Dear design office,

Our agency lends machinery to farm co-operatives, and we are preparing a tender for a drone that broadcasts seed and granular fertiliser on wet or steep land. We want a battery-powered multirotor and would buy 1,000 a year. It should be a middle-priced machine: co-operatives must be able to afford repairs, but it works every day of the season.

It must carry 40 L or 30 kg and spread at least 35 L a minute. Without seed but with its battery it should weigh 32.2 kg. We need 20 minutes in the air empty and 8 minutes full. If one motor stops, it must still be able to come down without crashing. The legs must take landings at three times the full weight, even if only two of them touch first.

Our stations already own and charge the battery packs: 51.8 V, 28 Ah, 9.5 kg, 206 × 130 × 285 mm plus a handle, with a 7 mm deep groove in each narrow side, 115 mm above the bottom. The drone must use them.

Ready to fly, it must fit a 3 × 3 m pad. For the pickup it must fold into 1.9 × 0.9 × 1.25 m. One person must fold it, change the battery and take the hopper out for washing, all without tools. It works in dust, rain and fertiliser, so the flight electronics need IP65. It must follow the ground, see obstacles ahead and behind, and send a live picture. Later we will add a spraying kit, so leave places for its hoses and nozzles.

The factory we have in mind moulds plastics and machines light metal. It has nobody to lay up composites or to weld thin aluminium.

Kind regards,
Head of field equipment

# The design

**What 67 kg asks of the rotors**

My mass estimate is 37.0 kg with the battery, not the 32.2 kg asked for, so I size everything for 67 kg full, or 657 N. The full-thrust case is 260 N per rotor. Six rotors then give 1,560 N, 2.4 times the weight.

A four-rotor machine would be simpler and smaller, but it loses its balance when one motor stops. With six, I can throttle back the rotor opposite the dead one. The other four carry 164 N each, inside their 260 N. Eight rotors would control better in that state, but add two arms, motors and controllers to a machine that is already heavy.

In full hover each 900 mm propeller lifts 110 N. The ideal power is √(110³ / (2 × 1.225 × 0.636)) = 920 W. At 73% propeller efficiency the shaft needs about 1,260 W, which is 4.3 N m at 2,800 rpm. The motor is rated at 4.5 N m and peaks at 11. With 82% for motor and controller, the six draw about 9.2 kW.

**Six propellers on a 3 m pad**

The nose and tail rotors stand 890 mm from the middle, which holds the length to 2.68 m. The side rotors move out to x = 857, y = 543 mm, so neighbours are at least 925 mm apart and their tips clear by about 25 mm. The price is at the nose, where the propeller passes the hull by about 15 mm.

**Arms that fold past each other**

A side rotor is 681 mm from its hinge, and the front arms are only 661 mm above the floor, so these arms cannot fold down. They fold in along the hull. Front and rear hinges are 534 mm apart, so arms at one height would collide. I put the front pair at 661 mm and the rear pair at 736 mm, which leaves 35 mm between the 40 mm tubes. The rear arms fold first. Nose and tail rotors are 493 mm from their hinges and do fold down.

The arm is a bought woven carbon tube, 40 mm outside and 37 inside, since the factory cannot lay one up. Where it leaves the knuckle it bears 260 N × 573 mm / 1,683 mm³ = 89 MPa. A 30 mm tube with the same wall would bear 163 MPa and bend 2.5 times as far.

A lever latch would be quicker at the joint, but it leaves play as it wears. I use a hand nut on an M45 × 2 thread. It wedges a 20 mm tongue of the socket against the knuckle and can run on 3 mm as things wear. Freeing a joint takes nine turns. The knuckle is forged 6061, heat treated to T6. Its neck, 36 mm outside and 30 inside, bears 260 × 662 / 2,371 = 73 MPa. Sockets are die cast A380 with the fork milled. Nuts are moulded in glass-filled nylon and their threads turned.

**One moulding instead of a frame**

A bolted sheet frame needs a bracket for every arm, leg, post and cover. At 1,000 a year I accept one large mould and make the fuselage a single moulding in PA6-GF30, with six slides for the arm seats. Walls are mostly 3.2 to 4 mm, with ribs below the deck. The rear arms sit high, so their blocks run down to the deck as 45° struts. I estimate under 60 MPa there at full thrust, still to be tested.

The hopper rests on the rails near the middle, so emptying it upsets the balance little: 30 kg at 35 mm is 10 N m. It is rotation moulded in polyethylene with a 2.5 mm wall, because a blow mould for this size and volume is hard to justify. A moulded mark shows 40 L.

The pack stands behind the hopper in a cradle of 2 mm aluminium sheet, with 1 mm of play on each side. Two turn buttons enter its grooves.

**Propellers and motors**

Motor windings, magnets, controllers and blades are bought. Their housings are ours: die cast pods, turned carriers and bells. At 4,200 rpm a 110 g blade, with its mass about 0.193 m out, pulls 0.11 × 440² × 0.193 = 4.1 kN. Its 8 mm shoulder screw is therefore held on both sides, by hub and top plate. The bronze bush presses on the blade with 4,100 / (14 × 9) = 33 MPa. The bell is also a fan that draws air through the windings.

**Throwing 40 L a minute**

The disc is 300 mm across and turns at 800 rpm. Grain of 0.75 kg/L at 40 L a minute is 0.5 kg/s, and throwing it takes 0.5 × 83.8 × 0.15² = 0.94 N m. I estimate 0.3 N m for the stirrer, so 1.24 N m in all.

A direct motor would need about four times the torque of a geared one, and be larger and heavier for it. Instead, a sealed 0.3 N m motor sits beside the outlet, geared 5 to 1. With 10% lost it gives 1.35 N m. A single gear pair across that 119 mm would need a wheel of about 99 mm radius, which would cut through the grain chutes at 48.5 mm. An idler bridges the distance. The margin is thin, so the control board narrows the gate when the disc falls behind its set speed.

**Legs without welds**

Four 22 × 1 mm aluminium tubes splay 20° and are tied in pairs by braces. Moulded sockets and tees hold them, so nothing is welded. At three times full weight a leg takes 493 N, 66 mm outside the brace joint: 33 N m on 331 mm³, or 99 MPa. When one braced pair takes it all, it is 197 MPa, or some 211 with the compression along the leg, against about 240 MPa yield for 6061-T6. Two legs on the same side share no brace, so they also push the frame sideways.

**Current, leads and eyes**

The battery plug is the isolator. Two copper bars in the tail feed a pair of wires to each arm. Inside the tube the leads lie in a loose coil that pays out as the arm folds. Avionics and spreader have separate fuses, so a fault in the spreader leaves the flight controller alive. The compass stands on a 190 mm mast, away from the motor currents. Radars look ahead, behind and down, and a camera with lamps hangs under the nose.

**Building and servicing**

Legs and radars go on the bare fuselage first, then the arm sockets. Arms are built on the bench, complete but for their propellers, then pinned in and plugged to the bars. Avionics and covers follow, then hopper, spreader, propellers and battery. For washing, four star knobs release the spreader, the leads unplug, and the hopper lifts out.

**Check against the brief**

- Payload, 40 L or 30 kg: 40 L met, at the moulded mark. Thrust of 2.4 times the weight suffices for 30 kg, but the hopper isn't yet held in flight.
- Empty mass of 32.2 kg: missed, at an estimated 37.0 kg. The pack alone is 9.5 kg. The other 27.5 kg would have to lose 4.8 kg, and I see no cheap way to do that: can you accept 37.0 kg?
- Flight time: to be tested. Eight minutes full takes 1,230 of the pack's 1,450 Wh. Twenty minutes empty takes about 1,260 Wh. Avionics and spreader add up to 45 Wh. Little is left in reserve, so the power module reports the pack's voltage and the flight controller lands the drone by itself while the charge still suffices, which shortens flights on a worn pack. The voltage at which it does so is to be set in flight tests.
- 35 L a minute: met on paper for grain up to 0.8 kg/L, which takes 0.47 × 83.8 × 0.15² + 0.3 × 0.8 / 0.75 = 1.2 of the 1.35 N m. Denser fertiliser would miss it at 800 rpm. For that the operator sets the disc slower by radio, at 1.1 kg/L to 500 rpm, which narrows the spread but again takes 0.64 × 52.4 × 0.15² + 0.3 × 1.1 / 0.75 = 1.2 N m. The stirrer's share is to be tested.
- One motor out: thrust is enough, but each of the four working motors needs about 6.4 N m, above its rating, so the flight controller lands the drone at once. It may also turn as it descends. To be tested.
- Hard landing: met on paper for the leg tubes on four legs or on one braced pair. Two legs on the same side, and the moulded sockets and tees, are to be worked out, then tested.
- Pad: met, 2.68 × 2.61 m.
- Folded size: met, about 1.65 × 0.76 × 1.10 m with the blades on.
- Battery: fits the 208 × 141 mm bay. The buttons need grooves open from 115.6 to 118.6 mm up: can you confirm that?
- No tools: met for battery and hopper. For folding, it has to be shown that the nuts hold when tightened by hand. Six nuts of nine turns each take patience, as do the spreader's star knobs.
- Hopper held in flight: missed. Only its weight holds the hopper down, so a sudden drop could lift it. It needs a hold-down that opens by hand, either on both sides level with the load's centre or both in front of it and behind. Held only at its back, 131 mm behind that centre, a full hopper pushed up with its own weight would tip with 340 N × 131 mm = 45 N m, and its front would lift. Where the ties can grip the hopper, and how its 2.5 mm wall bears 170 N a side, has still to be worked out. The model below has no hold-down, and must not be released without one.
- IP65: to be tested on the closed nose and tail. Motors and spreader are open to the air. So are the speed controllers in their slotted pods. These are potted, but IP65 plugs for them, and motor bearings sealed against fertiliser, have still to be chosen.
- Ground following, obstacles and picture: equipment fitted, to be tested. The radio, listed as a receiver, must also send.
- Spraying kit: met, with hose rings on the front arms and nozzle mounts, still to be drilled, under the pods.
- Price and repairs: not costed. A cracked fuselage must be replaced whole, so its price has to be known before the tender.
- Daily use: not shown. Fatigue of arms, blade screws and fuselage has to be calculated, then tested.
- Factory: nothing is laid up or welded, but the cast and forged blanks need a supplier.

design.py (build123d, millimetres) builds the pieces and their assembly, and ends with product, the parts list, where each made piece names the folder of its shop programs. Its other words: bodies: what moves as one, the first standing still; joins: how the copies of a body hold; joints: a tree, each at 0 in the pose drawn; stops: copies that meet at the end of a range; couples: gears, screws, belts and cables; cables: drawn only; order: each copy with the way it comes from, and how far; show: about six seconds of the product at work; bends: pressed aside as the other moves; carries: the load of its use; yearly: how many are made in a year; spec: the ratings, loads, sizes and flows of such a product; drives: what moves each axis; tools: tool points with their payload; balances: it walks, flies, swims or balances. Part 1 of 6:

FILE: design.py
"""Six-rotor seeding drone: hopper for 40 L or 30 kg to its fill mark, disc spreader, six folding arms. The nose points to -Y."""

import functools
import math

from build123d import *


DRAFT, RIB_DRAFT = 0.6, 0.55  # mouldings, and their deepest ribs
DIE_DRAFT = 1.5  # die castings
FORGE_DRAFT = 3.5
SHUT_OFF = 4  # where a mould's halves shut on each other
TIGHT = 0.08  # interference of a press fit in plastics
LEAD_IN = 0.5  # chamfer at the mouth of a fit
COVE, CASE_COVE, SMALL_COVE = 1, 1.4, 0.7  # the radii of the mouldings' inside corners; small at the roots of ribs and lips

# Arms. An arm's frame has X outward from the lock face; its hinge's frame has the pin along Z and folds toward +Y.
SWEEP = 21
SIDE_ROOT_X, SIDE_ROOT_Y, END_ROOT_Y = 238, 305, 415
LOW_ARM_Z, END_ARM_Z, HIGH_ARM_Z = 661, 707, 736
SIDE_REACH, END_REACH = 663, 475
SIDE_FOLD, END_FOLD = 90 + SWEEP, 90
TUBE_D, TUBE_BORE = 40, 37
HINGE_X, HINGE_Y, HINGE_PIN_D, BUSH_D, BUSH_LONG = -18, 34, 8, 10, 10
SEAT_X, SEAT_WALL, NUT_PLATE_T = -36, 4.3, 8
FLANGE_T, FLANGE_Z, FLANGE_Y = 5, 35.4, (-27, 44)  # its pocket pilots the flange, 0.2 clear a side
FLANGE_POCKET_Y, FLANGE_POCKET_DEEP = (15, 40), 3  # in its back, between the ears
FLANGE_CELLS_Y, FLANGE_CELLS_Z = [(-12, 12), (28, 40)], (26, 32.5)  # like pockets beside the bolts
SOCKET_BOLTS = [(y, z) for y in (-20, 20) for z in (-29.5, 29.5)]
FORK_R, SOCKET_R, TONGUE_LONG, TONGUE_R = 18.1, 24.3, 20, (24.2, 22.8)
TONGUE_EDGE = [(TONGUE_LONG + 1, 3), (8, 7), (0, 15)]  # the tongue wraps past half a ring, and its edges run out into the ears in an arc
CABLE_WAY_D, ARM_LEADS = 22, {1: ((5.5, -2), 5.5), -1: ((-5.5, -2), 5.5), "signal": ((4, 4.5), 3)}  # place and diameter of plus, minus and signal
CABLE_CLAMP_LONG, CABLE_SQUEEZE = 16, 0.8  # the rubber clamps in a cable way
HULL_SEAL_X = {1: -90, 2: -66.5, 4: -66.5, 5: -90}  # where a side arm's leads pass the hull's wall
SLACK_R, SLACK_LEAD = 14, 90  # the leads lie in a loose coil in the tube, which pays out 120 mm or more; a fold takes up to 77
LEAD_SLEEVE_BORE, LEAD_SLEEVE_X, LEAD_SLEEVE_GRIP = 21, (-20, -6), 0.15  # lines the knuckle's mouth
LUG_R, LUG_HALF, LUG_BOSS_D, LUG_BOSS_HALF, LUG_FILLET = 10, 16, 17, 17, 3
LOCK_THREAD, LOCK_PITCH, LOCK_FREE, LOCK_OFF = 45, 2, 18, 22  # M45 x 2; travel to free the fold, and to leave the thread
KNUCKLE_HEAD_R, NECK_R, NECK_X, THREAD_X, SPIGOT_R, SPIGOT_END = 17.5, 18, 1, (24, 44), 18.45, 90
KNUCKLE_BORE, NECK_BORE, SPIGOT_BORE, KNUCKLE_STEP_X = 25, 30, 33, (-4, 56)
THREAD_BORE, KNUCKLE_RAMP = 35, 6  # the bore widens under the thread, and changes size on ramps that the leads slide over
CROSS_PIN_X, CROSS_PIN_D, CROSS_PIN_LONG = 52, 4, 5  # two short pins, which leave the cable way clear
NUT_FLATS, NUT_X, NUT_NOSE_X, NUT_NOSE_R, NUT_BORE_R = 58, (3, 64), 52, 26, 20.3  # the nut can run on 3 mm to take up tolerance and wear
NUT_THREAD_X, NUT_RELIEF_X, NUT_RELIEF_R, RING_GROOVE_X, RING_GROOVE_R = (23, 44), 48, 22.8, (57.5, 60.2), 21.7
NUT_PARTING_X, NUT_STOCK, NUT_WEB_T = 7, 0.3, 2.5  # as moulded, the bore has stock for turning, and a web shuts its nose
NUT_FLUTES, NUT_FLUTE_WIDE, NUT_FLUTE_R = 16, 6.6, (26.7, 26.1)  # they core out the wall round the cone, less deep under the spanner holes
NUT_POCKET_R, NUT_POCKET_END, NUT_POCKET_STEP, NUT_CORE_CHAMFER = 24, 50, 0.3, 0.6  # each flute runs on as a pocket behind the unbroken thread
SPANNER_HOLES_X, SPANNER_HOLE_D, SPANNER_HOLE_DEEP = (10, 45), 5, 2
PIN_HEAD_D, PIN_HEAD_T, PIN_END_Z, CLIP_GROOVE = 13, 3, -28.5, (7, 0.95)
PIN_SEAT_Z, PIN_END_PLAY, PIN_LAND_AT, PIN_LAND_R = 24.2, 0.3, (-27, 27), 8  # head and clip lie on milled lands; the play takes paint and the groove's scatter
HOSE_RING_X, HOSE_RING_WIDE, HOSE_SCREW_Z, HOSE_EAR_Y = 311, 8, -27, 4.5

# Propulsion. A motor's frame stands on its shaft at the height of the arm's axis.
POD_R, POD_TOP, POD_UNDER, FIN_Z, FIN_PITCH, FIN_COUNT = 48, 13, -14.5, -23, 7, 13
POD_WALL, POD_FLOOR = 2, -12.5
CLAMP_X, CLAMP_R, CLAMP_SLIT, CLAMP_EAR_T = (-118, -49.5), 23, 1.5, 8
CLAMP_BOLTS = [(x, y) for x in (-108, -94) for y in (-26.5, 26.5)]
CLAMP_RIBS, CLAMP_BAND = range(-80, -54, 5), (26, 4.5)  # the ribs end in a plain band along the slit: its half width and height
POD_RIVET_X, POD_RIVET_D, POD_RIVET_Z = -87, 4.1, -24  # a blind rivet through pod and tube sets the rotor's axis upright
POD_BOLT_R, POD_BOLT_SEAT = 40, -11
POD_CABLE_D, LIGHT_CABLE_D, LIGHT_CABLE_Z = 20, 4, 5
AIR_SLOT_WIDE, AIR_SLOT_Y, AIR_SLOT_PAIRS = 3.6, (24, 33), 6  # the motor draws its air between the fins
LIGHT_TIP_X, LIGHT_FLUTES = 64, range(-12, 13, 6)
CARRIER_Z, CARRIER_PILOT_R, CARRIER_POCKET = (11, 19, 44), 34.6, (21, 33, 13.5)
CARRIER_SLOT_R, CARRIER_SLOT_WIDE, CARRIER_SLOT_ANGLE, CARRIER_SLOT_FLOOR = 40.3, 12, 58, 14.5  # lighten the deck between its bolts
STATOR_SEAT_R, STATOR_Z, STATOR_R, SLOTS, POLES = 17, (23, 45), 43, 36, 42
PHASE_HOLE_R, PHASE_HOLE_D, PHASE_ANGLES = 27, 5, (-25, 0, 25)
AIR_HOLE_D, AIR_HOLE_ANGLES = 8, range(54, 307, 36)
BELL_R, BELL_LIP_Z, BELL_TOP, BELL_BOSS_R = 48, (52.5, 54), 56, 21
BELL_SKIRT_Z, BELL_POCKET = (46, 49.5), (22, 43, 49)
FAN_SLOTS, FAN_SLOT_WIDE, FAN_SLOT_R = 12, 12, (16, 30, 30)  # the bell is a radial fan, which blows out under its lip; every third slot runs in between the hub's screws
SHAFT_D, SHAFT_HEAD_D, SHAFT_HEAD_T, SHAFT_END_Z = 12, 14, 4, 11.3
MOTOR_BEARING = (12, 28, 8)  # 6001
SPACER_D, SPACER_BORE = 15, 12.2
PROP_R, PIVOT_X, HUB_WIDE, HUB_BLOCK_X = 450, 36, 34, 16
HUB_Z, HUB_PLATE_T, BLADE_Z, BLADE_NECK, BLADE_SWING = (56, 61, 66.3, 78), 3, (67.3, 76.3), 28, 107
# A blade pulls 4.1 kN at 4200 rpm, on a plain shoulder that hub and plate both carry: 225 MPa of bending there, and 33 MPa between its bush and the nylon
PIVOT_D, PIVOT_LONG, PIVOT_PLAY, BLADE_BUSH_D, BLADE_WASHER_T = 8, 20, 0.04, 14, 1
HUB_HOLLOW_D = 23  # above the pilot
HUB_BOLTS = [(x, y) for x in (-11, 11) for y in (-11, 11)]
# From the pivot: chord, thickness, pitch angle
BLADE_ROWS = [(30, 27, 8.4, 0), (60, 44, 8, 12), (110, 68, 7, 19), (180, 70, 6, 16), (260, 58, 4.5, 12), (340, 42, 3.2, 9), (392, 28, 2.2, 8), (PROP_R - PIVOT_X - 1, 12, 1.4, 7)]
BLADE_HEADING = 26

# Fuselage
BELLY, DECK, DECK_T, WAIST, WALL, SKIRT, RIB = 612, 640, 3, 692, 4, 3.5, 2.2
RAIL_X, RAIL_IN = 170, 108
NOSE_TIP, NOSE_SHOULDER, NOSE_HIP, NOSE_BACK = (0, -427), (121, -387), (RAIL_X, -180), -113
RIM_TIP_Z, RIM_SLOPE = 798, 0.33
CHISEL = [(0, 770), (11, 759), (83, 600)]  # depth behind the nose's front facet, height
TAIL_FRONT, TAIL_HIP, TAIL_END, TAIL_TOP = 238, (RAIL_X, 300), (112, 378.4), 776
CROSS_WALL_Y = (93, 97)
WING_TOP, WING_BOTTOM, WING_SHROUD, WING_TIP_X, WING_WALL, POCKET_Z = 40, -46, -35, -6, 3.2, 36
STRUT_X, STRUT_SLOPE, STRUT_RIB_Y = 228, 45, 259  # a rear arm block's walls run down to the deck as struts
KNEE = 48  # carries the tail's side wall on into the rail
FEED_POST, FEED_POST_D = (112, 50), 5.5  # one of the mould's hot drops feeds each rail through this post
TUNNEL_X, TUNNEL_BACK, TUNNEL_ROOF = 80, -312, 668
BROW_HOLE_Z, BROW_HOLE_D, BOSS_RIBS_Z, BOSS_RIB_X = 766, 5, (676, 690, 704), 44
CHEEK_TOP, VENT_X, VENT_Z, VENT_WIDE, WING_ROUND = 712, (95, 107, 119), (634, 700), 6, 3
BUFFER_Z, BUFFER_D, BUFFER_BLOCK_Y, BUFFER_RIB_X = 649, (20, 16), -363, 8  # a nose or tail arm that is let fall (8 J) squeezes its buffer 5 mm, with 3 kN
BLIND_NUT_D, BLIND_NUT_LONG = 6, 12.5  # closed rivet nuts M4 in the hull's walls
BAY_X, BAY_Y, BAY_ROOF, BAY_LEADS_Y = 46, -140, 676, -128  # the unplugged spreader leads hang in this bay, clear of the hopper as it lifts out
DRAINS = [(0, -240), (0, 256)]
GUSSET_X, GUSSET_T, GUSSET_TOP, BULKHEAD_Y, BULKHEAD_TOP = 39, 4.2, 738, 343, 690
GASKET_FREE, GASKET_T, GASKET_WIDE, COVER_WALL, TAIL_COVER_WALL = 2, 1.4, 4.5, 2.3, 2  # the tail's gasket is squeezed from 2 to 1.4
COVER_HOLE_D, COVER_PILOT_D, WELL_DRAFT = 4.8, 3.5, 0.7  # ISO 273 coarse for M4; the nose cover's are drilled in one jig, out of the pilots that steady its wells' cores
TAIL_GATE_PAD = (20, 1.2, 2)  # keeps the gate's vestige off the gasket
NOSE_FLANGE, NOSE_GROOVE, NOSE_FLANGE_Z = (-0.6, 6.2), (0.7, 4.7), (0.6, 4.8)  # inward from the rim's edge, and above the rim
NOSE_SEAL_FREE, NOSE_SEAL_T, NOSE_SEAL_PLAY, NOSE_GROOVE_COVE = 4, 2.9, 0.1, 0.4  # the nose's self-adhesive gasket is squeezed from 4 to 2.9 in its groove
COVER_RIDGE, COVER_PEAK, COVER_HEEL = (0, -228, 901), (108, -214, 877), (0, -115, 738)
TAIL_HUMP_Z = 815
NOSE_POSTS = [(66, -393.5), (142, -240)]
NOSE_BACK_POSTS = [(x, -130) for x in (64, 140)]  # hold the cover's rear edge down
TAIL_POSTS, WING_POSTS, SEAL_WASHER_T = [(48, 264), (78, 352)], [(184, 275)], 1
TRAY_POSTS, TRAY_Z, TRAY_T = [(x, y) for x in (-70, 70) for y in (-290, -155)], 666, 1.5
MODULE_LEDGE = 8  # the tray is open under each module, whose adhesive pads lie on this ledge
MAST_HIGH = 190  # holds the compass just under the cover's ridge, as far from the motors' currents as it can be
POWER_BOARD, POWER_BOARD_AT = (150, 60, 2), (0, 306, 656)
POWER_BOARD_HOLES, POWER_FUSES_AT, FUSE_HOLE_D = [(x, y) for x in (-69, 69) for y in (-24, 24)], [(-49, 23), (49, 23)], 2.7  # a fuse holder has a hole under its middle
BUS_BAR, BUS_BAR_Y, BUS_BAR_SCREWS_X = (124, 12, 8), 10, (-46.5, 46.5)  # plus lies to the rear
ARM_PLUGS_X, ARM_PLUG_D, ARM_PLUG_HIGH = (21, 38, 55, -21, -55, -38), 12, 28  # by arm; a plug passes the cable ways
LUG_SCREW_X, LUG_BARREL_X, LUG_PALM_T, LUG_HIGH, BATTERY_LEAD_D = 6, -7, 3, 24, 12
AVIONICS_SOCKET_X, SPREADER_SOCKET_X, SOCKET_PITCH = -68.5, 68.5, 5  # XT30
LOOM_HOLES, LOOM_HOLE_D, LOOM_PITCH, LOOM_SIGNAL_X, AVIONICS_LEAD_D = [(137.5, -160), (137.5, 263)], 28, 3.5, 8.5, 2.5
LOOM_POWER_X, TWIST_LAY, TWIST_BEND_R = 9.2, 90, 32  # the spreader's supply lead beside the pairs; the pairs are twisted in the nose
LEAD_HOLES, LEAD_HOLE_D, DECK_LEAD_D, NECK_LEAD_D = [(88, -130), (0, -302)], 8, 4.5, 4  # radar lead and camera lead; every lead fills its grommet
# The spreader's supply lead has 2 cores of 0.75 mm2; its drive lead 2 of 0.5, 2 of 0.25 and 4 of 0.13, which lay up to 5.1 under a jacket of 0.7
POWER_LEAD_D, POWER_HOLE_D, POWER_BEND_R = 6.5, 9, 21  # as thick as these cores need
BATTERY_Y = (CROSS_WALL_Y[1] + TAIL_FRONT) / 2
CRADLE_POST_X, CRADLE_POST_Y = 126, (BATTERY_Y - 45, BATTERY_Y + 45)
RAIL_RIBS_Y = (-60, -5, 50, 103, 193)
CLIP_Y, CLIP_BOLTS, CLIP_BASE_T, CLIP_WIDE, CLIP_MOUTH, LINER_T = 145, [(y, z) for y in (-17, 17) for z in (653, 681)], 2.8, 22, 38.6, 2.5
CLIP_GRID_X, CLIP_GRID_Z, CLIP_GRID_T = (182, 192), (645, 667), 1.8
BATTERY_SOCKET_X, BATTERY_SOCKET_Z, BATTERY_POLE_D = -138, 715, 20
BATTERY_POLES, BATTERY_SOCKET_SCREWS = [(-12, 0), (12, 0)], [(0, -16.5), (0, 16.5)]
CAMERA_AT, CAMERA_SIZE, CAMERA_POSTS = (0, -374, 617), (132, 42, 34), [(-45, -326), (45, -326)]
CAMERA_BRACKET_Z, SHEET_T = 660, 2

# Battery
BATTERY, BATTERY_Z, CRADLE_T, CRADLE_X = (206, 130, 285), 580, 2, 105
LATCH_T, LATCH_REACH, LATCH_WIDE, LATCH_TAB, LATCH_LIFT = 3, 27, 16, (18.5, 16), 1.6
LATCH_PIVOT, DETENT, DETENT_R, DETENT_HOLE_D = (6, 5.3), (8, 2.2), 11.5, 6  # a rubber dome stands 0.6 into the shut latch
BATTERY_PAD, BATTERY_PAD_X, BATTERY_PAD_Z = (20, 30, 6), 60, 672

# Landing gear
SKID_X, SKID_Z, SKID_D, SKID_WALL, SKID_HALF = 357, 24, 25, 1, 388
LEG_Y, SPLAY, LEG_D, LEG_WALL, LEG_SPAN = 160, 20, 22, 1, (13, 611)  # along the leg from the skid's axis
BRACE_Z, BRACE_D, BRACE_WALL, BRACE_SHORT = 206, 20, 1, 17
SLEEVE_D, SLEEVE_BORE, SLEEVE_Y, TUBE_HOLE_D = 48, SKID_D - 0.6, (184, 390), 4.1
TEE_GAP, TEE_WALL, TEE_BOLT_UP, TEE_TOP, TEE_BORE = 1, 3, 34, 52, 22.25
BRACE_CLAMP_X, BRACE_CLAMP_Z, CLAMP_LUG_Y, CLAMP_GAP = -42, 16, 7, 1.6
LEG_PLATE_T, LEG_PLATE_X, LEG_PLATE_HALF = 4.6, (111, 168), 32
LEG_BOLTS = [(x, y) for x in (121, 156) for y in (-24, 24)]
LEG_SLEEVE_FROM, LEG_CLAMP_AT, LEG_CLAMP_OUT = 543, (554, 578), 19

# Radars
RADAR_X, RADAR_Z, RADAR_FLANGE, RADAR_CASE = 173, 233, (116, 100, 5), (86, 82, 22)
RADAR_BOLTS = [(x, y) for x in (-50, 50) for y in (-26, 26)]
RADAR_OUT, SADDLE_X, SADDLE_Y, SADDLE_WIDE = (26, 52), (-30, 30), 16, 14  # front and rear
SADDLE_FLARE = 4  # the arch opens towards its feet, so that the mould shuts at a slant
TERRAIN_OUT, STANDOFF_LONG = 26, 35  # the spreader's guard drops past the terrain radar with 5 mm to spare
RADAR_WINDOW, TERRAIN_WINDOW = (76, 50), (72, 20)  # lighten the brackets behind the radars
TERRAIN_BOLTS = [(x, math.copysign(16, y) - TERRAIN_OUT) for x, y in RADAR_BOLTS]

# Hopper
HOPPER_WALL, HOPPER_ROUND, HOPPER_EDGE, AXIS_Y = 2.5, 10, 4.5, -10
NECK_X_HALF, NECK_Y, NECK_CHAMFER, NECK_CONE_Z = 105, (-110, 90), 19, 283
OUTLET_R, OUTLET_WAIST_R, OUTLET_Z, OUTLET_BORE_R = 88, 85, 246, 83
OUTLET_PLAY, KEY_WIDE, KEY_HIGH, NOTCH_WIDE = 1.5, 5, 5, 6  # the collar allows for the outlet's scatter, and its key aims the swath
FILL_MARK_Z, FILL_MARK_HALF = 937, 60  # 40 L, on the back; the 18 L above it are freeboard for pouring from a sack
HOPPER_SIDE, HOPPER_BACK = 226, 96
MOUTH, MOUTH_R, MOUTH_Y, MOUTH_Z, MOUTH_LIP = (400, 292), 45, -52, 1090, 12
RECESS_X, RECESS_Y, RECESS_Z, CHANNEL_X, CHANNEL_Z = 68, -88, (470, 668), 19, 362
MOUTH_SLOT_X, MOUTH_SLOT_Z, CATCH_Z, CATCH_OUT = 93, 1038, (1061, 1076), 7
SENSOR_POCKET, SENSOR_POCKET_DEEP = 44, 18  # the sensor lies inside the neck's outline, so that the hopper lifts out with it
SENSOR_AT = (-30, NECK_Y[1] - SENSOR_POCKET_DEEP, 348)
LID_WALL, LID_GAP, LID_Z, HOOD_X, HOOD_Y, HOOD_Z = 2.2, 2.5, (1068, 1095.7), 56, -226, (1088, 1102)
SEAL_T, SEAL_IN, SEAL_GRIP = 8, (3, 12.4), 0.5  # soft foam, 5 kPa when squeezed to 5.7
LID_HINGE_X, LID_HINGE_AT, LID_HINGE_LONG, LID_PIN_D, LID_OPEN = 125, (112, 1068), 24, 4, 110
LID_HINGE_BOLTS, LID_HINGE_FOOT = [(-6, 1044), (6, 1044)], 8
SPRING_T, SPRING_R, SPRING_WIDE, SPRING_SCREWS = 0.6, 2.4, 48, [(-14, -216.5), (14, -216.5)]
SPRING_PATH = [(-222, 1094.2), (-207.2, 1094.2), (-207.2, 1060.8), (-197, 1059.95), (-208.5, 1045.5)]
BOX_Z, BOX, BOX_R, BOX_WALL, BOX_LID_T, BOX_EAR_X, BOX_COLLAR_D = 517, (84, 58, 17), 4, 2, 2.5, 49, 6
BOX_SCREW_AT, BOX_LOBE, BOX_SHOULDER = (40, 26), 4.8, 4  # each lid screw stands in a lobe at a corner
CONTROL_BOARD, CONTROL_BOARD_Z, CONTROL_BOARD_HOLES = (68, 50, 1.6), 6, [(-30, 0), (30, 0)]
CONTROL_FUSE_AT, SUPPLY_CORE_PITCH, SUPPLY_CORE_HOLE_D = (-20.5, 2), 4.8, 1.6
BOX_LEADS_X, BOX_LEAD_Z, BOX_LEAD_D, BOARD_PLUGS_Y = (-24, -8, 8, 24), 11, 6, 19
PLUG_X, PLUG_Z, PLUG_D, PLUG_MOUTH, PLUG_OUT, HOLDER_EAR_X = (-30, -10, 10, 30), 603, 14, 12.8, 12, 49

# Spreader. Its frame stands on the floor under the hopper's outlet, with X toward the disc motor.
SPREADER_TURN = 95
HEAD_Z, HEAD_R, COLLAR_TOP, KNOB_Z, KNOB_ANGLES = (243, 246), 102, 273, 261, (25, 115, 205, 295)
PORT_R, PORT_ANGLE, GATE_TURN = (48.5, 82), 60, 64
LOBE_R, LOBE_ANGLES, DRIVE_COVER_ANGLES, DRIVE_COVER_TOP, DRIVE_COVER_EDGE_R = 150, (-56, 21), (-56, 15), 288, 101.5
BODY_Z, BODY_FLOOR, BODY_R, BODY_RECESS_ANGLES = 190, (214, 217), 113, (172, 216)
LUG_CIRCLE, LUG_ANGLES, GUARD_CIRCLE, GUARD_ANGLES = 107, (95, 228), 96, (70, 160, 250, 340)
DRIVE_COVER_SCREWS, DRIVE_COVER_EAR_T = [(132, 17.5), (155, -16), (132, -58.5)], 3  # radius, angle
DRIVE_COVER_LUG_ROOTS, CASE_LUG_R = [(132, 20.5), (LOBE_R - 1, -16), (132, LOBE_ANGLES[0] + 0.5)], 6
GATE_DECK_Z, GATE_RIM_R = (238.8, 241), 99.2
JOURNAL_CORD, JOURNAL_REBATE = 1, (0.8, 1.4)  # an O-ring keeps fines out of the gear case
JOURNAL_END, JOURNAL_LEAD_IN = 237, 18  # the journal's end tapers at this angle, and eases the ring on (ISO 3601-2)
WELL_R, WELL_END, WELL_MOUTH_D, WELL_DRAIN_R, WELL_DRAIN_D = 88, -26, 55, 132, 18  # what passes the gate's rim falls out through the servo pinion's own well
DISC_MOTOR_D, DISC_MOTOR_HIGH = 42, 38
JUNCTION, JUNCTION_AT, DRIVE_GLAND_ANGLES, DRIVE_GLAND_Z = (14, 28, 26), (132, -16.8), (-21, -12.5), 266  # size; radius and angle
GEAR_MODULE, PINION_TEETH, IDLER_TEETH, WHEEL_TEETH, GEAR_Z = 1, 17, 68, 85, (222, 230)
IDLER_BEARING, IDLER_SEAT_Z, IDLER_WASHER_T, IDLER_HUB_D, IDLER_SHOULDER = (6, 19, 6), 222, 1, 24, (16, 2)  # sealed 626, in the middle of the teeth
NYLON_SWELL, AXLE_PLAY = 0.005, 0.02
MOTOR_SHAFT_D, MOTOR_FLAT, PINION_HUB_D, PINION_TOP, SET_SCREW_Z = 5, 2, 14, 238, 234  # the set screw bears on the shaft's flat
SPLINE_TEETH, SPLINE_R, SERVO_PINION_Z = 25, (2.65, 2.97), 237.6  # the standard 25-tooth servo spline
GATE_MODULE, GATE_TEETH, SERVO_TEETH, SERVO_ANGLE, GATE_Z, GATE_T = 2, 96, 24, -41.25, 241.1, 1.5
DISC_MOTOR_SCREW_R, SERVO_SCREWS, SERVO_TAB_Z = 13, [(x, y) for x in (-5, 5) for y in (-14, 34)], 254
DISC_BEARING, DISC_BEARING_Z, JOURNAL_D = (10, 26, 8), (209, 239), 32  # 6000
DISC_SHAFT_Z, DISC_SHAFT_COLLAR_D, WHEEL_PIN_Z, DISC_PIN_Z, DRIVE_PIN_D = (114, 266), 12, 234.5, 147, 3
STIRRER_T, STIRRER_FLATS, STIRRER_WIDE = 1.5, 7, 16
STIRRER_REACH, STIRRER_BEND_X, STIRRER_RISE, STIRRER_LEVEL = 30, 16, 8, 265.45  # short, since it turns at the disc's speed under the whole column of grain
STIRRER_PATH = [(-STIRRER_REACH, STIRRER_LEVEL - STIRRER_RISE), (-STIRRER_BEND_X, STIRRER_LEVEL), (STIRRER_BEND_X, STIRRER_LEVEL), (STIRRER_REACH, STIRRER_LEVEL + STIRRER_RISE)]
DISC_R, DISC_Z, VANES, VANE_TOP = 150, (124, 138), 6, 156
GUARD_R, GUARD_Z, GUARD_T = 186, 163, 2

IDLER_X = GEAR_MODULE * (IDLER_TEETH + WHEEL_TEETH) / 2
DISC_MOTOR_X = IDLER_X + GEAR_MODULE * (IDLER_TEETH + PINION_TEETH) / 2
SERVO_R = GATE_MODULE * (GATE_TEETH + SERVO_TEETH) / 2
ADD, CUT, COMMON = Mode.ADD, Mode.SUBTRACT, Mode.INTERSECT
UP, DOWN = (0, 0, 1), (0, 0, -1)
FRONT = Plane.XZ  # sketch (x, z); its normal is -Y
SIDE = Plane.YZ  # sketch (y, z); its normal is +X
piece = functools.cache


# ---- Features ----

def tan(degrees):
    return math.tan(math.radians(degrees))


def polar(radius, degrees):
    return radius * math.cos(math.radians(degrees)), radius * math.sin(math.radians(degrees))


def both_sides(half):
    """A half outline, or a list of places, with its mirror image across x = 0."""
    return [*half, *[(-x, y) for x, y in reversed(half) if x]]


def anticlockwise(points):
    area = sum(a[0] * b[1] - a[1] * b[0] for a, b in zip(points, [*points[1:], points[0]]))
    return list(points) if area > 0 else list(points)[::-1]


def inset(points, by):
    """The polygon with each side moved inward."""
    ring, moved = [Vector(*p) for p in anticlockwise(points)], []
    for before, here, after in zip([ring[-1], *ring], ring, [*ring[1:], ring[0]]):
        m, n = (Vector(UP).cross(side.normalized()) for side in (here - before, after - here))
        moved.append(tuple(here + (m + n) * (by / (1 + m.dot(n))))[:2])
    return moved


def oblong(x0, x1, y0, y1):
    return [(x0, y0), (x1, y0), (x1, y1), (x0, y1)]


def strip(a, b, wide):
    """The plan of a rib from a to b."""
    a, b = Vector(*a), Vector(*b)
    side = Vector(UP).cross((b - a).normalized()) * (wide / 2)
    return [tuple(p)[:2] for p in (a - side, b - side, b + side, a + side)]


def polygon(points, radius=0):
    with BuildSketch() as sketch:
        Polygon(*anticlockwise(points), align=None)
        if radius:
            fillet(sketch.vertices(), radius)
    return sketch.sketch


def rounded(wide, long, radius, at=(0, 0)):
    with BuildSketch() as sketch:
        with Locations(at):
            RectangleRounded(wide, long, radius)
    return sketch.sketch


def hull(*circles):
    """The outline round two circles (x, y, radius)."""
    (x0, y0, r0), (x1, y1, r1) = circles
    heading, spread = math.degrees(math.atan2(y1 - y0, x1 - x0)), math.degrees(math.acos((r0 - r1) / math.hypot(x1 - x0, y1 - y0)))
    on = lambda x, y, r, angle: Vector(x, y) + Vector(*polar(r, heading + angle))
    with BuildSketch() as sketch:
        with BuildLine():
            ThreePointArc(on(x0, y0, r0, spread), on(x0, y0, r0, 180), on(x0, y0, r0, -spread))
            Line(on(x0, y0, r0, -spread), on(x1, y1, r1, -spread))
            ThreePointArc(on(x1, y1, r1, -spread), on(x1, y1, r1, 0), on(x1, y1, r1, spread))
            Line(on(x1, y1, r1, spread), on(x0, y0, r0, spread))
        make_face()
    return sketch.sketch


def sector(radii, angles, radius=0, grow=0):
    """Part of a ring with round corners, grown all round."""
    (r0, r1), (a0, a1) = (radii[0] - grow, radii[1] + grow), angles
    more0, more1 = math.degrees(math.asin(grow / r0)), math.degrees(math.asin(grow / r1))
    with BuildSketch() as sketch:
        with BuildLine():
            ThreePointArc(polar(r1, a0 - more1), polar(r1, (a0 + a1) / 2), polar(r1, a1 + more1))
            Line(polar(r1, a1 + more1), polar(r0, a1 + more0))
            ThreePointArc(polar(r0, a1 + more0), polar(r0, (a0 + a1) / 2), polar(r0, a0 - more0))
            Line(polar(r0, a0 - more0), polar(r1, a0 - more1))
        make_face()
        if radius:
            fillet(sketch.vertices(), radius + grow)
    return sketch.sketch


def drafted(outline, start, end, draft):
    """A prism from z = start to z = end that narrows as it goes; outline is a polygon or a sketch."""
    high = abs(end - start)
    if isinstance(outline, list):
        near = [(*p, start) for p in anticlockwise(outline)]
        far = [(*p, end) for p in inset(outline, high * tan(draft))]
        sides = [(near[k - 1], near[k], far[k], far[k - 1]) for k in range(len(near))]
        return Solid(Shell([Face(Wire.make_polygon(corners)) for corners in (near, far, *sides)])).fix()
    face = outline.face() if end > start else outline.face().mirror(Plane.XZ)
    face = face if face.normal_at().Z > 0 else -face
    solid = Solid.extrude_taper(face, (0, 0, high), draft) if draft else Solid.extrude(face, (0, 0, high))
    return Location((0, 0, start), (0 if end > start else 180, 0, 0)) * solid


def pad(outline, start, end, draft=0.0, mode=ADD, on=Plane.XY):
    """Extrudes an outline along the normal of a plane, with draft."""
    add(on * drafted(outline, start, end, draft), mode=mode)


def sector_pad(radii, angles, radius, grow, start, end, mode=ADD):
    """A drafted part of a ring."""
    ends = ((start, grow), (end, grow - abs(end - start) * tan(DRAFT)))
    loft([Pos(0, 0, z) * sector(radii, angles, radius, more) for z, more in ends], ruled=True, mode=mode)


def pegs(places, d, start, end, draft=0.0, mode=ADD, on=Plane.XY):
    """Round bosses or cored holes, d across at start."""
    high, way = abs(end - start), UP if end > start else DOWN
    planes = [Plane((*at, start), z_dir=way) for at in places]
    add([on * (Solid.make_cone(d / 2, d / 2 - high * tan(draft), high, p) if draft else Solid.make_cylinder(d / 2, high, p)) for p in planes], mode=mode)


def holes(places, d, start, end, on=Plane.XY):
    pegs(places, d, start, end, mode=CUT, on=on)


def turn(profile, mode=ADD, on=Plane.XY, arc=360, corners=0):
    """Revolves a profile of (radius, height) about the normal of a plane."""
    revolve(on * (FRONT * polygon(profile, corners)), Axis(on.origin, on.z_dir), arc, mode=mode)


def ring(bore, outside, start, end, mode=ADD, on=Plane.XY):
    turn(oblong(bore / 2, outside / 2, start, end), mode, on)


def countersink(at, way, d):
    """The lead-in of a hole that enters at a place, along way."""
    return Solid.make_cone(d / 2 + LEAD_IN + 1, d / 2 - 0.5, LEAD_IN + 1.5, Plane(at, z_dir=way).offset(-1))


def facet(a, b, c, inside):
    """The plane through three points, facing away from a point inside."""
    a, b, c = Vector(a), Vector(b), Vector(c)
    normal = (b - a).cross(c - a)
    return Plane(a, z_dir=normal if normal.dot(a - Vector(inside)) > 0 else -normal)


def paired(planes):
    flip = lambda v: (-v.X, v.Y, v.Z)
    return [*planes, *[Plane(flip(p.origin), z_dir=flip(p.z_dir)) for p in planes if abs(p.z_dir.X) > 1e-6]]


def faceted(planes, less=0.0):
    """The convex body behind all the planes, each moved inward by less."""
    with BuildPart() as body:
        Box(2400, 2400, 2400)
        for plane in planes:
            split(bisect_by=plane.offset(-less), keep=Keep.BOTTOM)
    return body.part


def bent(path, thickness, radius):
    """The section of bent sheet about its middle line."""
    with BuildSketch() as section:
        with BuildLine():
            FilletPolyline(*path, radius=radius + thickness / 2)
        trace(line_width=thickness)
    return section.sketch


def toothed(module, teeth, first=0, last=None, backlash=0.15):
    """An involute spur gear with a tooth on +X; first to last gives a toothed sector on a plain rim."""
    pitch_r, step = module * teeth / 2, 360 / teeth
    base_r, tip_r, root_r = pitch_r * math.cos(math.radians(20)), pitch_r + module, pitch_r - 1.25 * module
    involute = lambda r: math.degrees(math.sqrt(max(r * r / base_r ** 2 - 1, 0)) - math.acos(min(base_r / r, 1)))
    half = lambda r: step / 4 - math.degrees(backlash * module / 4 / pitch_r) + involute(pitch_r) - involute(r)
    low_r, last = max(base_r, root_r), teeth - 1 if last is None else last
    with BuildSketch() as gear:
        with BuildLine():
            for k in range(first, last + 1):
                middle, following = k * step, (k + 1 if k < last else first + teeth) * step
                for way in (-1, 1):
                    ThreePointArc(*[polar(r, middle + way * half(r)) for r in (low_r, pitch_r, tip_r)])
                    if low_r > root_r:
                        Line(polar(root_r, middle + way * half(low_r)), polar(low_r, middle + way * half(low_r)))
                Line(polar(tip_r, middle - half(tip_r)), polar(tip_r, middle + half(tip_r)))
                ThreePointArc(polar(root_r, middle + half(low_r)), polar(root_r, (middle + following) / 2), polar(root_r, following - half(low_r)))
        make_face()
    return gear.sketch


def upright(part, long=30):
    """The long edges that stand upright but for their draft."""
    return [edge for edge in part.edges().filter_by(GeomType.LINE) if edge.length > long and abs(edge.tangent_at(0).Z) > 0.99]


def softened(prism, corners, radius):
    """The prism with its upright edges rounded at some corners of its plan."""
    return prism.fillet(radius, [min(upright(prism, 5), key=lambda edge: math.dist(at, tuple(edge.center())[:2])) for at in corners])


def level(part, z):
    """The edges that lie flat at a height."""
    return [edge for edge in part.edges() if all(abs(edge.position_at(t).Z - z) < 0.01 for t in (0, 0.5))]


def coved(room, mouth=None, radius=COVE):
    """A pocket's room with all its edges rounded but those of its mouth, the face that lies furthest along that way."""
    rim = room.faces().filter_by(Plane((0, 0, 0), z_dir=mouth)).sort_by(Axis((0, 0, 0), mouth))[-1].edges() if mouth else []
    sides = {edge: [face for face in room.faces() if edge in face.edges()] for edge in room.edges() if edge not in rim}
    kink = lambda edge: sides[edge][0].normal_at(edge @ 0.5).get_angle(sides[edge][-1].normal_at(edge @ 0.5))
    return room.fillet(radius, [edge for edge in sides if kink(edge) > 5])


def seat(at, way=UP):
    """A place whose Z points along way."""
    return Plane(at, z_dir=way).location


# ---- Stations ----

# Root, heading, roll of the hinge, reach, fold: nose, then anticlockwise seen from above
STATIONS = [
    ((0, -END_ROOT_Y, END_ARM_Z), -90, -90, END_REACH, END_FOLD),
    ((SIDE_ROOT_X, -SIDE_ROOT_Y, LOW_ARM_Z), -SWEEP, 0, SIDE_REACH, SIDE_FOLD),
    ((SIDE_ROOT_X, SIDE_ROOT_Y, HIGH_ARM_Z), SWEEP, 180, SIDE_REACH, SIDE_FOLD),
    ((0, END_ROOT_Y, END_ARM_Z), 90, -90, END_REACH, END_FOLD),
    ((-SIDE_ROOT_X, SIDE_ROOT_Y, HIGH_ARM_Z), 180 - SWEEP, 0, SIDE_REACH, SIDE_FOLD),
    ((-SIDE_ROOT_X, -SIDE_ROOT_Y, LOW_ARM_Z), 180 + SWEEP, 180, SIDE_REACH, SIDE_FOLD),
]
END_ARMS, SIDE_ARMS, LOW_ARMS = (0, 3), (1, 2, 4, 5), (1, 5)
ARMS = [Location(root, (0, 0, heading)) for root, heading, *_ in STATIONS]
HINGES = [arm * Rot(station[2], 0, 0) for arm, station in zip(ARMS, STATIONS)]
MOTORS = [arm * Pos(station[3], 0, 0) for arm, station in zip(ARMS, STATIONS)]
ROTORS = [motor * Rot(0, 0, BLADE_HEADING - station[1]) for motor, station in zip(MOTORS, STATIONS)]
FOLDED_X = (HINGES[1] * Pos(HINGE_X, HINGE_Y)).position.X + HINGE_Y
SPREADER = Location((0, AXIS_Y, 0), (0, 0, SPREADER_TURN))
ON_RECESS = Plane((0, RECESS_Y, 0), x_dir=(1, 0, 0), z_dir=(0, -1, 0))
RIM = Plane((0, NOSE_TIP[1], RIM_TIP_Z), x_dir=(1, 0, 0), z_dir=(0, RIM_SLOPE, 1))


# ---- Fuselage and covers ----

HULL_PLAN = both_sides([NOSE_TIP, NOSE_SHOULDER, NOSE_HIP, TAIL_HIP, TAIL_END])
NOSE_PLAN = both_sides([NOSE_TIP, NOSE_SHOULDER, NOSE_HIP, (RAIL_X, NOSE_BACK)])
TAIL_PLAN = both_sides([(RAIL_X, TAIL_FRONT), TAIL_HIP, TAIL_END])
WELLS = [oblong(-RAIL_IN, RAIL_IN, NOSE_BACK, CROSS_WALL_Y[0]), oblong(-RAIL_IN, RAIL_IN, CROSS_WALL_Y[1], TAIL_FRONT)]
NOSE_FACET = Plane((*NOSE_TIP, 0), x_dir=(NOSE_TIP[1] - NOSE_SHOULDER[1], NOSE_SHOULDER[0], 0), z_dir=(NOSE_SHOULDER[0], NOSE_SHOULDER[1] - NOSE_TIP[1], 0))
END_SEAT_Y = END_ROOT_Y + SEAT_X
TOP_Z = RIM_TIP_Z + 4
TAIL_FACE = Plane((0, TAIL_FRONT, WAIST), z_dir=(0, 1, -tan(DRAFT)))
RAIL_FACE = Plane((RAIL_X, 0, WAIST), z_dir=(1, 0, -tan(DRAFT)))


def lean(high):
    return high * tan(DRAFT)


def rim_z(y):
    return RIM_TIP_Z - RIM_SLOPE * (y - NOSE_TIP[1])


TAIL_SEAT_WALL = END_SEAT_Y - (TAIL_END[1] - WALL + lean(END_ARM_Z - WAIST))  # the hull's wall with the seat's pad on it
# The cover's side post stands against the nose's wall; its X points to that wall.
SIDE_POST = Plane((*NOSE_POSTS[1], 0), x_dir=(NOSE_HIP[1] - NOSE_SHOULDER[1], NOSE_SHOULDER[0] - NOSE_HIP[0], 0), z_dir=UP)
SIDE_POST_TOP, BACK_POST_TOP = rim_z(NOSE_POSTS[1][1]) - 2, rim_z(NOSE_BACK_POSTS[0][1]) - 2
NOSE_SCREWS = both_sides([*NOSE_POSTS, *NOSE_BACK_POSTS])
LEG_BOSSES = [(x, y + way * LEG_Y) for x, y in LEG_BOLTS for way in (-1, 1)]


def on_wing(x, y, rear=False):
    """A point of the front side arm's frame in plan; rear gives its twin on the rear arm."""
    at = (ARMS[1] * Pos(x, y)).position
    return at.X, -at.Y if rear else at.Y


def wing_plan(rear):
    tip = [on_wing(-125, WING_SHROUD, rear), on_wing(WING_TIP_X, WING_SHROUD, rear), on_wing(WING_TIP_X, FLANGE_Y[1], rear)]
    return [*tip, (228, TAIL_FRONT + 3.3), (tip[0][0], TAIL_FRONT + 2)] if rear else [*tip, (228, -TAIL_FRONT - 2), (160, NOSE_HIP[1] - 6), (tip[0][0], NOSE_HIP[1] - 6)]


def chisel(deeper=0.0):
    """What is cut away under the nose's brow."""
    with BuildPart() as cut:
        profile = inset([(-30, CHISEL[0][1]), *CHISEL, (-30, CHISEL[-1][1])], -deeper)
        pad(profile, -60, 260, on=NOSE_FACET)
        split(bisect_by=SIDE)
    return cut.part


def hull_block(top=TOP_Z):
    """The lower hull's faces, carried on upward."""
    return drafted(inset(HULL_PLAN, -lean(top - WAIST)), top, BELLY - 5, DRAFT)


CHEEK_PLAN = [(TUNNEL_X - 0.5, -376), (133, -358.5), on_wing(-75, WING_SHROUD + 4.4), on_wing(-100, WING_SHROUD + 4.4), (TUNNEL_X - 2, TUNNEL_BACK + 3)]


def cheek(walls, less=0.0):
    """The walls cut to the cheek's roof, or with less to its ceiling."""
    inside, (front, corner, root, *_) = (110, -335, 660), CHEEK_PLAN
    roofs = [facet((*front, CHEEK_TOP), (*corner, CHEEK_TOP), (110, -350, CHEEK_TOP + 11), inside), facet((*corner, CHEEK_TOP), (*root, LOW_ARM_Z + WING_TOP - 1), (120, -335, CHEEK_TOP + 10), inside)]
    return walls & faceted([*roofs, Plane((0, 0, CHEEK_TOP + 8))], less)


def cheek_cell(less=3.2):
    """The hollow under a cheek; with less = 0, the step that it makes in the nose compartment."""
    return cheek(drafted(inset(CHEEK_PLAN, less + 0.1), BELLY - 1, CHEEK_TOP + 9, DRAFT), less)


def under_struts():
    foot, drop = HIGH_ARM_Z + WING_BOTTOM, HIGH_ARM_Z + WING_BOTTOM - BELLY
    return FRONT * drafted([(STRUT_X, foot), (STRUT_X + 40, foot), (STRUT_X + 40, BELLY), (STRUT_X - drop / tan(STRUT_SLOPE), BELLY)], -TAIL_END[1], 0, 0)


def wing_cells(rear):
    """The ribbed hollow under an arm block, which takes the nut plate."""
    z = HIGH_ARM_Z if rear else LOW_ARM_Z
    bottom, top = (BELLY if rear else z + WING_BOTTOM) - 2, z + WING_TOP - WING_WALL
    plan = inset(wing_plan(rear), WING_WALL + lean(WING_TOP - WING_BOTTOM) / 2 - lean(z + WING_BOTTOM - 1 - bottom))
    place = lambda points: [on_wing(x, y, rear) for x, y in points]
    with BuildPart() as cells:
        pad(plan, bottom, top, DRAFT)
        add(hull_block(), mode=CUT)
        pad(place(oblong(SEAT_X - SEAT_WALL - lean(top + 1 - z), 40, -60, 130)), top + 1, z - POCKET_Z - 3.4, DRAFT, CUT)
        pad(place(oblong(SEAT_X - SEAT_WALL + lean(POCKET_Z + 3.4), SEAT_X - 1, -60, 130)), z - POCKET_Z - 3.4, bottom - 1, DRAFT, CUT)
        ribs = [place([(-39.5, y), (0, y)]) for y in (-12, 11, 33)]
        if rear:
            ribs.append([(RAIL_X - 3, STRUT_RIB_Y), (215, STRUT_RIB_Y)])
        else:
            ribs += [place(ends) for ends in [((-60, -40), (-60, 110)), ((-130, 33), (-37, 33)), ((-130, -16), (-60, -16)), ((-130, 16), (-60, 16))]]
        for a, b in ribs:
            pad(strip(a, b, 4.1 if rear else 3.4), top + 1, bottom - 1, RIB_DRAFT, CUT)
        if rear:
            add(Pos(0, 0, -4) * under_struts(), mode=CUT)
    return [coved(cell, None if rear else DOWN, SMALL_COVE) for cell in cells.solids()]


def rear_block():
    """A rear arm's block, whose underside slopes down to the hull, so that the arm's moment goes into the deck."""
    with BuildPart() as block:
        pad(wing_plan(True), HIGH_ARM_Z + WING_TOP, BELLY, DRAFT)
        add(under_struts(), mode=CUT)
    return block.part


def knee():
    """Where the rail's outer wall meets the tail."""
    slope = facet((0, TAIL_FRONT - KNEE, WAIST), (1, TAIL_FRONT - KNEE, WAIST), (0, TAIL_FRONT, WAIST + KNEE), (0, TAIL_FRONT, WAIST))
    return drafted(oblong(RAIL_X - SKIRT, RAIL_X, TAIL_FRONT - KNEE - 1, TAIL_FRONT + 2), WAIST, WAIST + KNEE + 3, DRAFT).split(slope, Keep.BOTTOM)


def side_pocket(rear, reach=60):
    """The pocket for a side arm's socket. It is open toward the fold, so that a slide can leave it along X."""
    return HINGES[2 if rear else 1] * SIDE.location * drafted(inset(oblong(WING_SHROUD + 3.5, 78, 0.4 - POCKET_Z, POCKET_Z - 0.4), -lean(reach - SEAT_X)), reach, SEAT_X, DRAFT)


def end_pocket(station, reach=60):
    return HINGES[station] * SIDE.location * drafted(inset(oblong(FLANGE_Y[0] - 1.5, FLANGE_Y[1] + 2, 0.4 - POCKET_Z, POCKET_Z - 0.4), -lean(reach - SEAT_X)), reach, SEAT_X, DRAFT)

def vents():
    """Three slots in a cheek's front."""
    slot = lambda x, short: [(x - VENT_WIDE / 2, VENT_Z[1]), (x + VENT_WIDE / 2, VENT_Z[1]), (x + 1, VENT_Z[0] + short), (x - 3, VENT_Z[0] + short)]
    return [FRONT * drafted(slot(x, short), END_SEAT_Y + 3, 369.5 - (x - TUNNEL_X) / 3, DRAFT) for x, short in zip(VENT_X, (14, 4, 0))]


def tunnel(more=0.0):
    """The camera's recess between the cheeks."""
    return drafted(inset(oblong(-TUNNEL_X - 1.5, TUNNEL_X + 1.5, -450, TUNNEL_BACK), -more), BELLY - 5, TUNNEL_ROOF + more, 1.5)


def lead_bay(more=0.0):
    """Open below, and toward the hopper."""
    return drafted(inset(oblong(-BAY_X, BAY_X, BAY_Y, NOSE_BACK + 8), -more), BELLY - 5, BAY_ROOF + more, 1)


def gusset(way, base, foot_y, foot_z):
    """Backs the seat of the nose (-1) or the tail (1) arm."""
    seat_y = way * (END_SEAT_Y - 2)
    slope = facet((0, seat_y, GUSSET_TOP), (1, seat_y, GUSSET_TOP), (0, foot_y, foot_z), (0, seat_y, base))
    return drafted(strip((GUSSET_X, seat_y), (GUSSET_X, foot_y), GUSSET_T), base, GUSSET_TOP + 1, DRAFT).split(slope, Keep.BOTTOM)


def upper_rooms():
    """The compartments and rail cells above the deck, less their posts and ribs."""
    with BuildPart() as cells:
        for plan in (NOSE_PLAN, TAIL_PLAN):
            pad(inset(plan, WALL - lean(TOP_Z + 1 - WAIST)), TOP_Z + 1, DECK, DRAFT)
        split(bisect_by=SIDE.offset(-3))
        add([chisel(3.4), chisel(3.4).mirror(SIDE), lead_bay(DECK_T)], mode=CUT)
        pad(strip((-5, BULKHEAD_Y), (RAIL_X, BULKHEAD_Y), SKIRT), DECK, BULKHEAD_TOP, DRAFT, CUT)
        edges = [NOSE_BACK - RIB / 2, *RAIL_RIBS_Y, TAIL_FRONT + RIB / 2]
        for y0, y1 in zip(edges, edges[1:]):
            pad(oblong(RAIL_IN + WALL - 0.6, RAIL_X - WALL, y0 + RIB / 2 + 0.1 * (y0 == edges[0]), y1 - RIB / 2 - 0.1 * (y1 == edges[-1])), WAIST + 1, DECK, DRAFT)
    with BuildPart() as rooms:
        add([coved(cell, UP) for cell in cells.solids()])
        inner_y = SEAT_WALL - END_SEAT_Y
        pad(oblong(-38, 38, inner_y - lean(TOP_Z - END_ARM_Z), -330), TOP_Z, TUNNEL_ROOF, DRAFT)
        pad(inset(oblong(-39.6, 39.6, -440, inner_y), -lean(END_ARM_Z - TUNNEL_ROOF)), TUNNEL_ROOF, END_ARM_Z - FLANGE_Y[0] + 5.5, DRAFT, CUT)
        add([tunnel(DECK_T), cheek_cell(0)], mode=CUT)
        add([gusset(-1, TUNNEL_ROOF, TUNNEL_BACK, TUNNEL_ROOF + 6), gusset(1, DECK, BULKHEAD_Y, BULKHEAD_TOP - 1)], mode=CUT)
        pad(strip((BUFFER_RIB_X, BULKHEAD_Y), (BUFFER_RIB_X, END_SEAT_Y), 3), DECK, BUFFER_Z + BUFFER_D[0] / 2 + 3, DRAFT, CUT)
        pegs([(CRADLE_POST_X, y) for y in (*CRADLE_POST_Y, BATTERY_Y)], 11, DECK, WAIST + 2, DRAFT, CUT)
        pegs(TRAY_POSTS, 9, DECK, TRAY_Z, DRAFT, CUT)
        pegs([(POWER_BOARD_AT[0] + x, POWER_BOARD_AT[1] + y) for x, y in POWER_BOARD_HOLES], 9, DECK, POWER_BOARD_AT[2], DRAFT, CUT)
        pegs(NOSE_POSTS[:1], 10.5, 735, rim_z(NOSE_POSTS[0][1]) - 2, DRAFT, CUT)
        pad(hull((0, 0, 8.25), (14, 0, 8.25)), DECK, SIDE_POST_TOP, DRAFT, CUT, SIDE_POST)
        pegs(NOSE_BACK_POSTS, 11, DECK, BACK_POST_TOP, DRAFT, CUT)
        for at in NOSE_BACK_POSTS:
            pad(strip(at, (at[0], NOSE_BACK), SKIRT), DECK, WAIST - 2, DRAFT, CUT)
        pegs(TAIL_POSTS, 18.5, DECK, TAIL_TOP - 6.5, DRAFT, CUT)
        pegs(TAIL_POSTS, 11.5, TAIL_TOP - 6.5, TAIL_TOP - 2, DRAFT, CUT)
    return rooms.part


def lower_rooms():
    """The hollow under the deck, less its ribs and bosses. A channel under each rail stays free for the loom."""
    low, high = BELLY - 1, DECK - DECK_T
    with BuildPart() as cells:
        pad(inset(HULL_PLAN, SKIRT), low, high, DRAFT)
        split(bisect_by=SIDE.offset(-3))
        pad(inset(oblong(-RAIL_IN, RAIL_IN, NOSE_BACK, TAIL_FRONT), -SKIRT - 0.3), high + 1, low - 1, DRAFT, CUT)
        pad(inset(CHEEK_PLAN, -0.3), high + 1, low - 1, DRAFT, CUT)
        pad(oblong(-200, 200, -450, -330), high + 1, low - 1, mode=CUT)
        pad(oblong(-TUNNEL_X, TUNNEL_X, -450, TUNNEL_BACK + SKIRT), high + 1, low - 1, DRAFT, CUT)
        ribs = [((-5, y), (reach, y)) for y, reach in ((-272, 175), (-212, 175), (-160, 106), (TAIL_HIP[1] - 1, 175), (BULKHEAD_Y, 175))]
        ribs += [((x, -320), (x, NOSE_BACK)) for x in (24, 68, 105)] + [((x, TAIL_FRONT), (x, 385)) for x in (24, 104)]
        for a, b in ribs:
            pad(strip(a, b, RIB), high + 1, low - 1, DRAFT, CUT)
    with BuildPart() as rooms:
        add([coved(cell, DOWN) for cell in cells.solids()])
        for x, y in LEG_BOSSES:
            pad(strip((x, y), (RAIL_IN - 3 if x < 140 else RAIL_X, y), RIB), high + 1, low - 1, DRAFT, CUT)
        pegs(LEG_BOSSES, 12, high + 1, low - 1, DRAFT, CUT)
        pegs([FEED_POST], FEED_POST_D, high + 1, low - 1, DRAFT, CUT)
    return rooms.part


@piece
def make_fuselage(drilled=True):
    """One moulding; the +X half is drawn and mirrored."""
    with BuildPart() as fuselage:
        pad(HULL_PLAN, WAIST, BELLY, DRAFT)
        add(drafted(NOSE_PLAN, WAIST, TOP_Z, DRAFT).split(RIM, Keep.BOTTOM))
        add(drafted(inset(TAIL_PLAN, -lean(TAIL_TOP - WAIST)), TAIL_TOP, WAIST, DRAFT).split(TAIL_FACE))
        split(bisect_by=SIDE)
        add(chisel(), mode=CUT)
        for end in (WING_TOP, WING_BOTTOM):
            add(softened(drafted(wing_plan(False), WAIST, LOW_ARM_Z + end, DRAFT), [on_wing(WING_TIP_X, WING_SHROUD)], WING_ROUND))
        add([rear_block(), knee()])
        pad(oblong(-39.6, 39.6, TUNNEL_ROOF - 5, END_ARM_Z - FLANGE_Y[0] + 5), 345, END_SEAT_Y + 9, DRAFT, on=FRONT)  # the nose arm's boss
        for z in BOSS_RIBS_Z:
            pad(oblong(38, BOSS_RIB_X, z - 1.6, z + 1.6), 345, END_SEAT_Y + 8, DRAFT, on=FRONT)
        for well in WELLS:
            add(softened(drafted(inset(well, -lean(WAIST - BELLY + 1)), BELLY - 1, WAIST, DRAFT), well, COVE), mode=CUT)
        add(tunnel(), mode=CUT)
        add(cheek(softened(drafted(CHEEK_PLAN, CHEEK_TOP + 9, BELLY, DRAFT), CHEEK_PLAN[:2], WING_ROUND)))
        # Seats of the nose and tail arms' buffers: a ribbed block under the nose, a pad on the tail
        foot, face = BUFFER_Z - BUFFER_D[0] / 2, -END_SEAT_Y - lean(TUNNEL_ROOF + 2 - BUFFER_Z)
        pad(oblong(-39.4, 39.4, face, BUFFER_BLOCK_Y), TUNNEL_ROOF + 2, foot, DRAFT)
        for x0, x1 in ((1.5 - BUFFER_RIB_X, BUFFER_RIB_X - 1.5), (BUFFER_RIB_X + 1.5, 21.5), (24.5, 36)):
            pad(oblong(x0, x1, face + SKIRT, BUFFER_BLOCK_Y - 2.8), foot, TUNNEL_ROOF, DRAFT, CUT)
        flange_foot = END_ARM_Z - FLANGE_Y[1] - 2
        pad(both_sides([(BUFFER_D[0] / 2, foot), (BUFFER_D[0] / 2, flange_foot), (37, flange_foot), (37, END_ARM_Z - FLANGE_Y[0] + 2)]), 2.5 - END_SEAT_Y, -END_SEAT_Y, DRAFT, on=FRONT)
        add([upper_rooms(), lower_rooms(), coved(cheek_cell(), DOWN), *wing_cells(False), *wing_cells(True), coved(lead_bay(), DOWN)], mode=CUT)
        pegs(WING_POSTS, 10, TAIL_TOP - 1, TAIL_TOP - 10, DRAFT)
        pad(oblong(-65, 65, TUNNEL_BACK - 2, NOSE_BACK + 2), BELLY - 2, DECK - 9, 1.5, CUT)  # relief for the spreader's plugs
        for x in (14, 62):
            pad(strip((x, -364 + x / 3), (x, TUNNEL_BACK + 1), RIB), TUNNEL_ROOF + 1, TUNNEL_ROOF - 6, DRAFT)
        pad(strip((0, -345), (TUNNEL_X + 1, -345), RIB), TUNNEL_ROOF + 1, TUNNEL_ROOF - 6, DRAFT)
        pegs(CAMERA_POSTS[1:], 10, TUNNEL_ROOF + 1, CAMERA_BRACKET_Z, DRAFT)
        add([side_pocket(False), side_pocket(True), end_pocket(0), end_pocket(3), *vents()], mode=CUT)
        # Cored holes: cover posts, inserts, cable ways, drains, access to the hinge pins
        add(Solid.make_cylinder(2.5, 80, Plane((*NOSE_POSTS[0], 730))) - chisel(3.4), mode=CUT)
        pegs(NOSE_POSTS[1:], 12.2, DECK - DECK_T, SIDE_POST_TOP - 7, DRAFT, CUT)
        pad(oblong(0, 9.5, -5.9, 5.9), DECK - DECK_T - 2 * COVE, SIDE_POST_TOP - 7, DRAFT, CUT, SIDE_POST)
        pad(oblong(4.6, 7.6, -3, 3), SIDE_POST_TOP - 7, SIDE_POST_TOP - 2.5, 1, CUT, SIDE_POST)
        pegs(TAIL_POSTS, 14.2, DECK - DECK_T - COVE, TAIL_TOP - 9, DRAFT, CUT)
        for places, top in ((NOSE_POSTS[1:], SIDE_POST_TOP), (TAIL_POSTS, TAIL_TOP - 2)):
            holes(places, 5, top - 8, top + 1)
        holes(WING_POSTS, 5, TAIL_TOP - 8, TAIL_TOP)
        holes(NOSE_BACK_POSTS, 5, DECK, BACK_POST_TOP)
        pegs([(NOSE_POSTS[0][0], BROW_HOLE_Z)], BROW_HOLE_D, 410, 399, 1, CUT, FRONT)
        holes(TRAY_POSTS, 4, DECK, TRAY_Z)
        holes([(POWER_BOARD_AT[0] + x, POWER_BOARD_AT[1] + y) for x, y in POWER_BOARD_HOLES], 4, DECK, POWER_BOARD_AT[2])
        holes([(CRADLE_POST_X, y) for y in (*CRADLE_POST_Y, BATTERY_Y)], 5, DECK, WAIST)
        holes(LEG_BOSSES, 6, BELLY, DECK - DECK_T)
        holes(CAMERA_POSTS[1:], 5, CAMERA_BRACKET_Z, TUNNEL_ROOF + 0.5)
        holes(LOOM_HOLES, LOOM_HOLE_D, DECK - DECK_T, DECK)
        holes([(150, y + 22) for y in (NOSE_BACK, *RAIL_RIBS_Y)], 5, DECK - DECK_T, DECK)
        for rear, z in ((False, LOW_ARM_Z), (True, HIGH_ARM_Z)):
            holes([on_wing(HINGE_X, HINGE_Y, rear)], PIN_HEAD_D + 1, z, z + WING_TOP)
        split(bisect_by=SIDE)
        mirror(about=SIDE)
        holes([*LEAD_HOLES, *DRAINS], LEAD_HOLE_D, DECK - DECK_T, DECK)
        for at, d in zip(BAY_LEADS, PLUG_LEAD_HOLES):
            holes([at], d, BAY_ROOF, BAY_ROOF + DECK_T)
        if drilled:
            add([Solid.make_cylinder(d / 2, deep + 1, Plane(at, z_dir=way).offset(-1)) for at, way, d, deep in FUSELAGE_DRILLINGS], mode=CUT)
            add([countersink(at, way, BLIND_NUT_D) for at, way in BLIND_NUTS], mode=CUT)
    return fuselage.part


BAY_LEADS, PLUG_LEAD_HOLES = [(x, BAY_LEADS_Y) for x in PLUG_X], (POWER_HOLE_D, BOX_LEAD_D, BOX_LEAD_D, BOX_LEAD_D)  # the supply comes first
BATTERY_SOCKET = Plane((BATTERY_SOCKET_X, TAIL_FRONT + lean(BATTERY_SOCKET_Z - WAIST), BATTERY_SOCKET_Z), x_dir=(1, 0, 0), z_dir=-TAIL_FACE.z_dir)
# Place and way in of the closed rivet nuts
CLIP_NUTS = [((side * (RAIL_X - lean(WAIST - z)), end * CLIP_Y + y, z), (-side, 0, 0)) for side in (1, -1) for end in (-1, 1) for y, z in CLIP_BOLTS]
SOCKET_NUTS = [(BATTERY_SOCKET.from_local_coords(at), TAIL_FACE.z_dir) for at in BATTERY_SOCKET_SCREWS]
BUFFER_NUTS = [((0, way * END_SEAT_Y, BUFFER_Z), (0, -way, 0)) for way in (-1, 1)]
BLIND_NUTS = [*CLIP_NUTS, *SOCKET_NUTS, *BUFFER_NUTS]
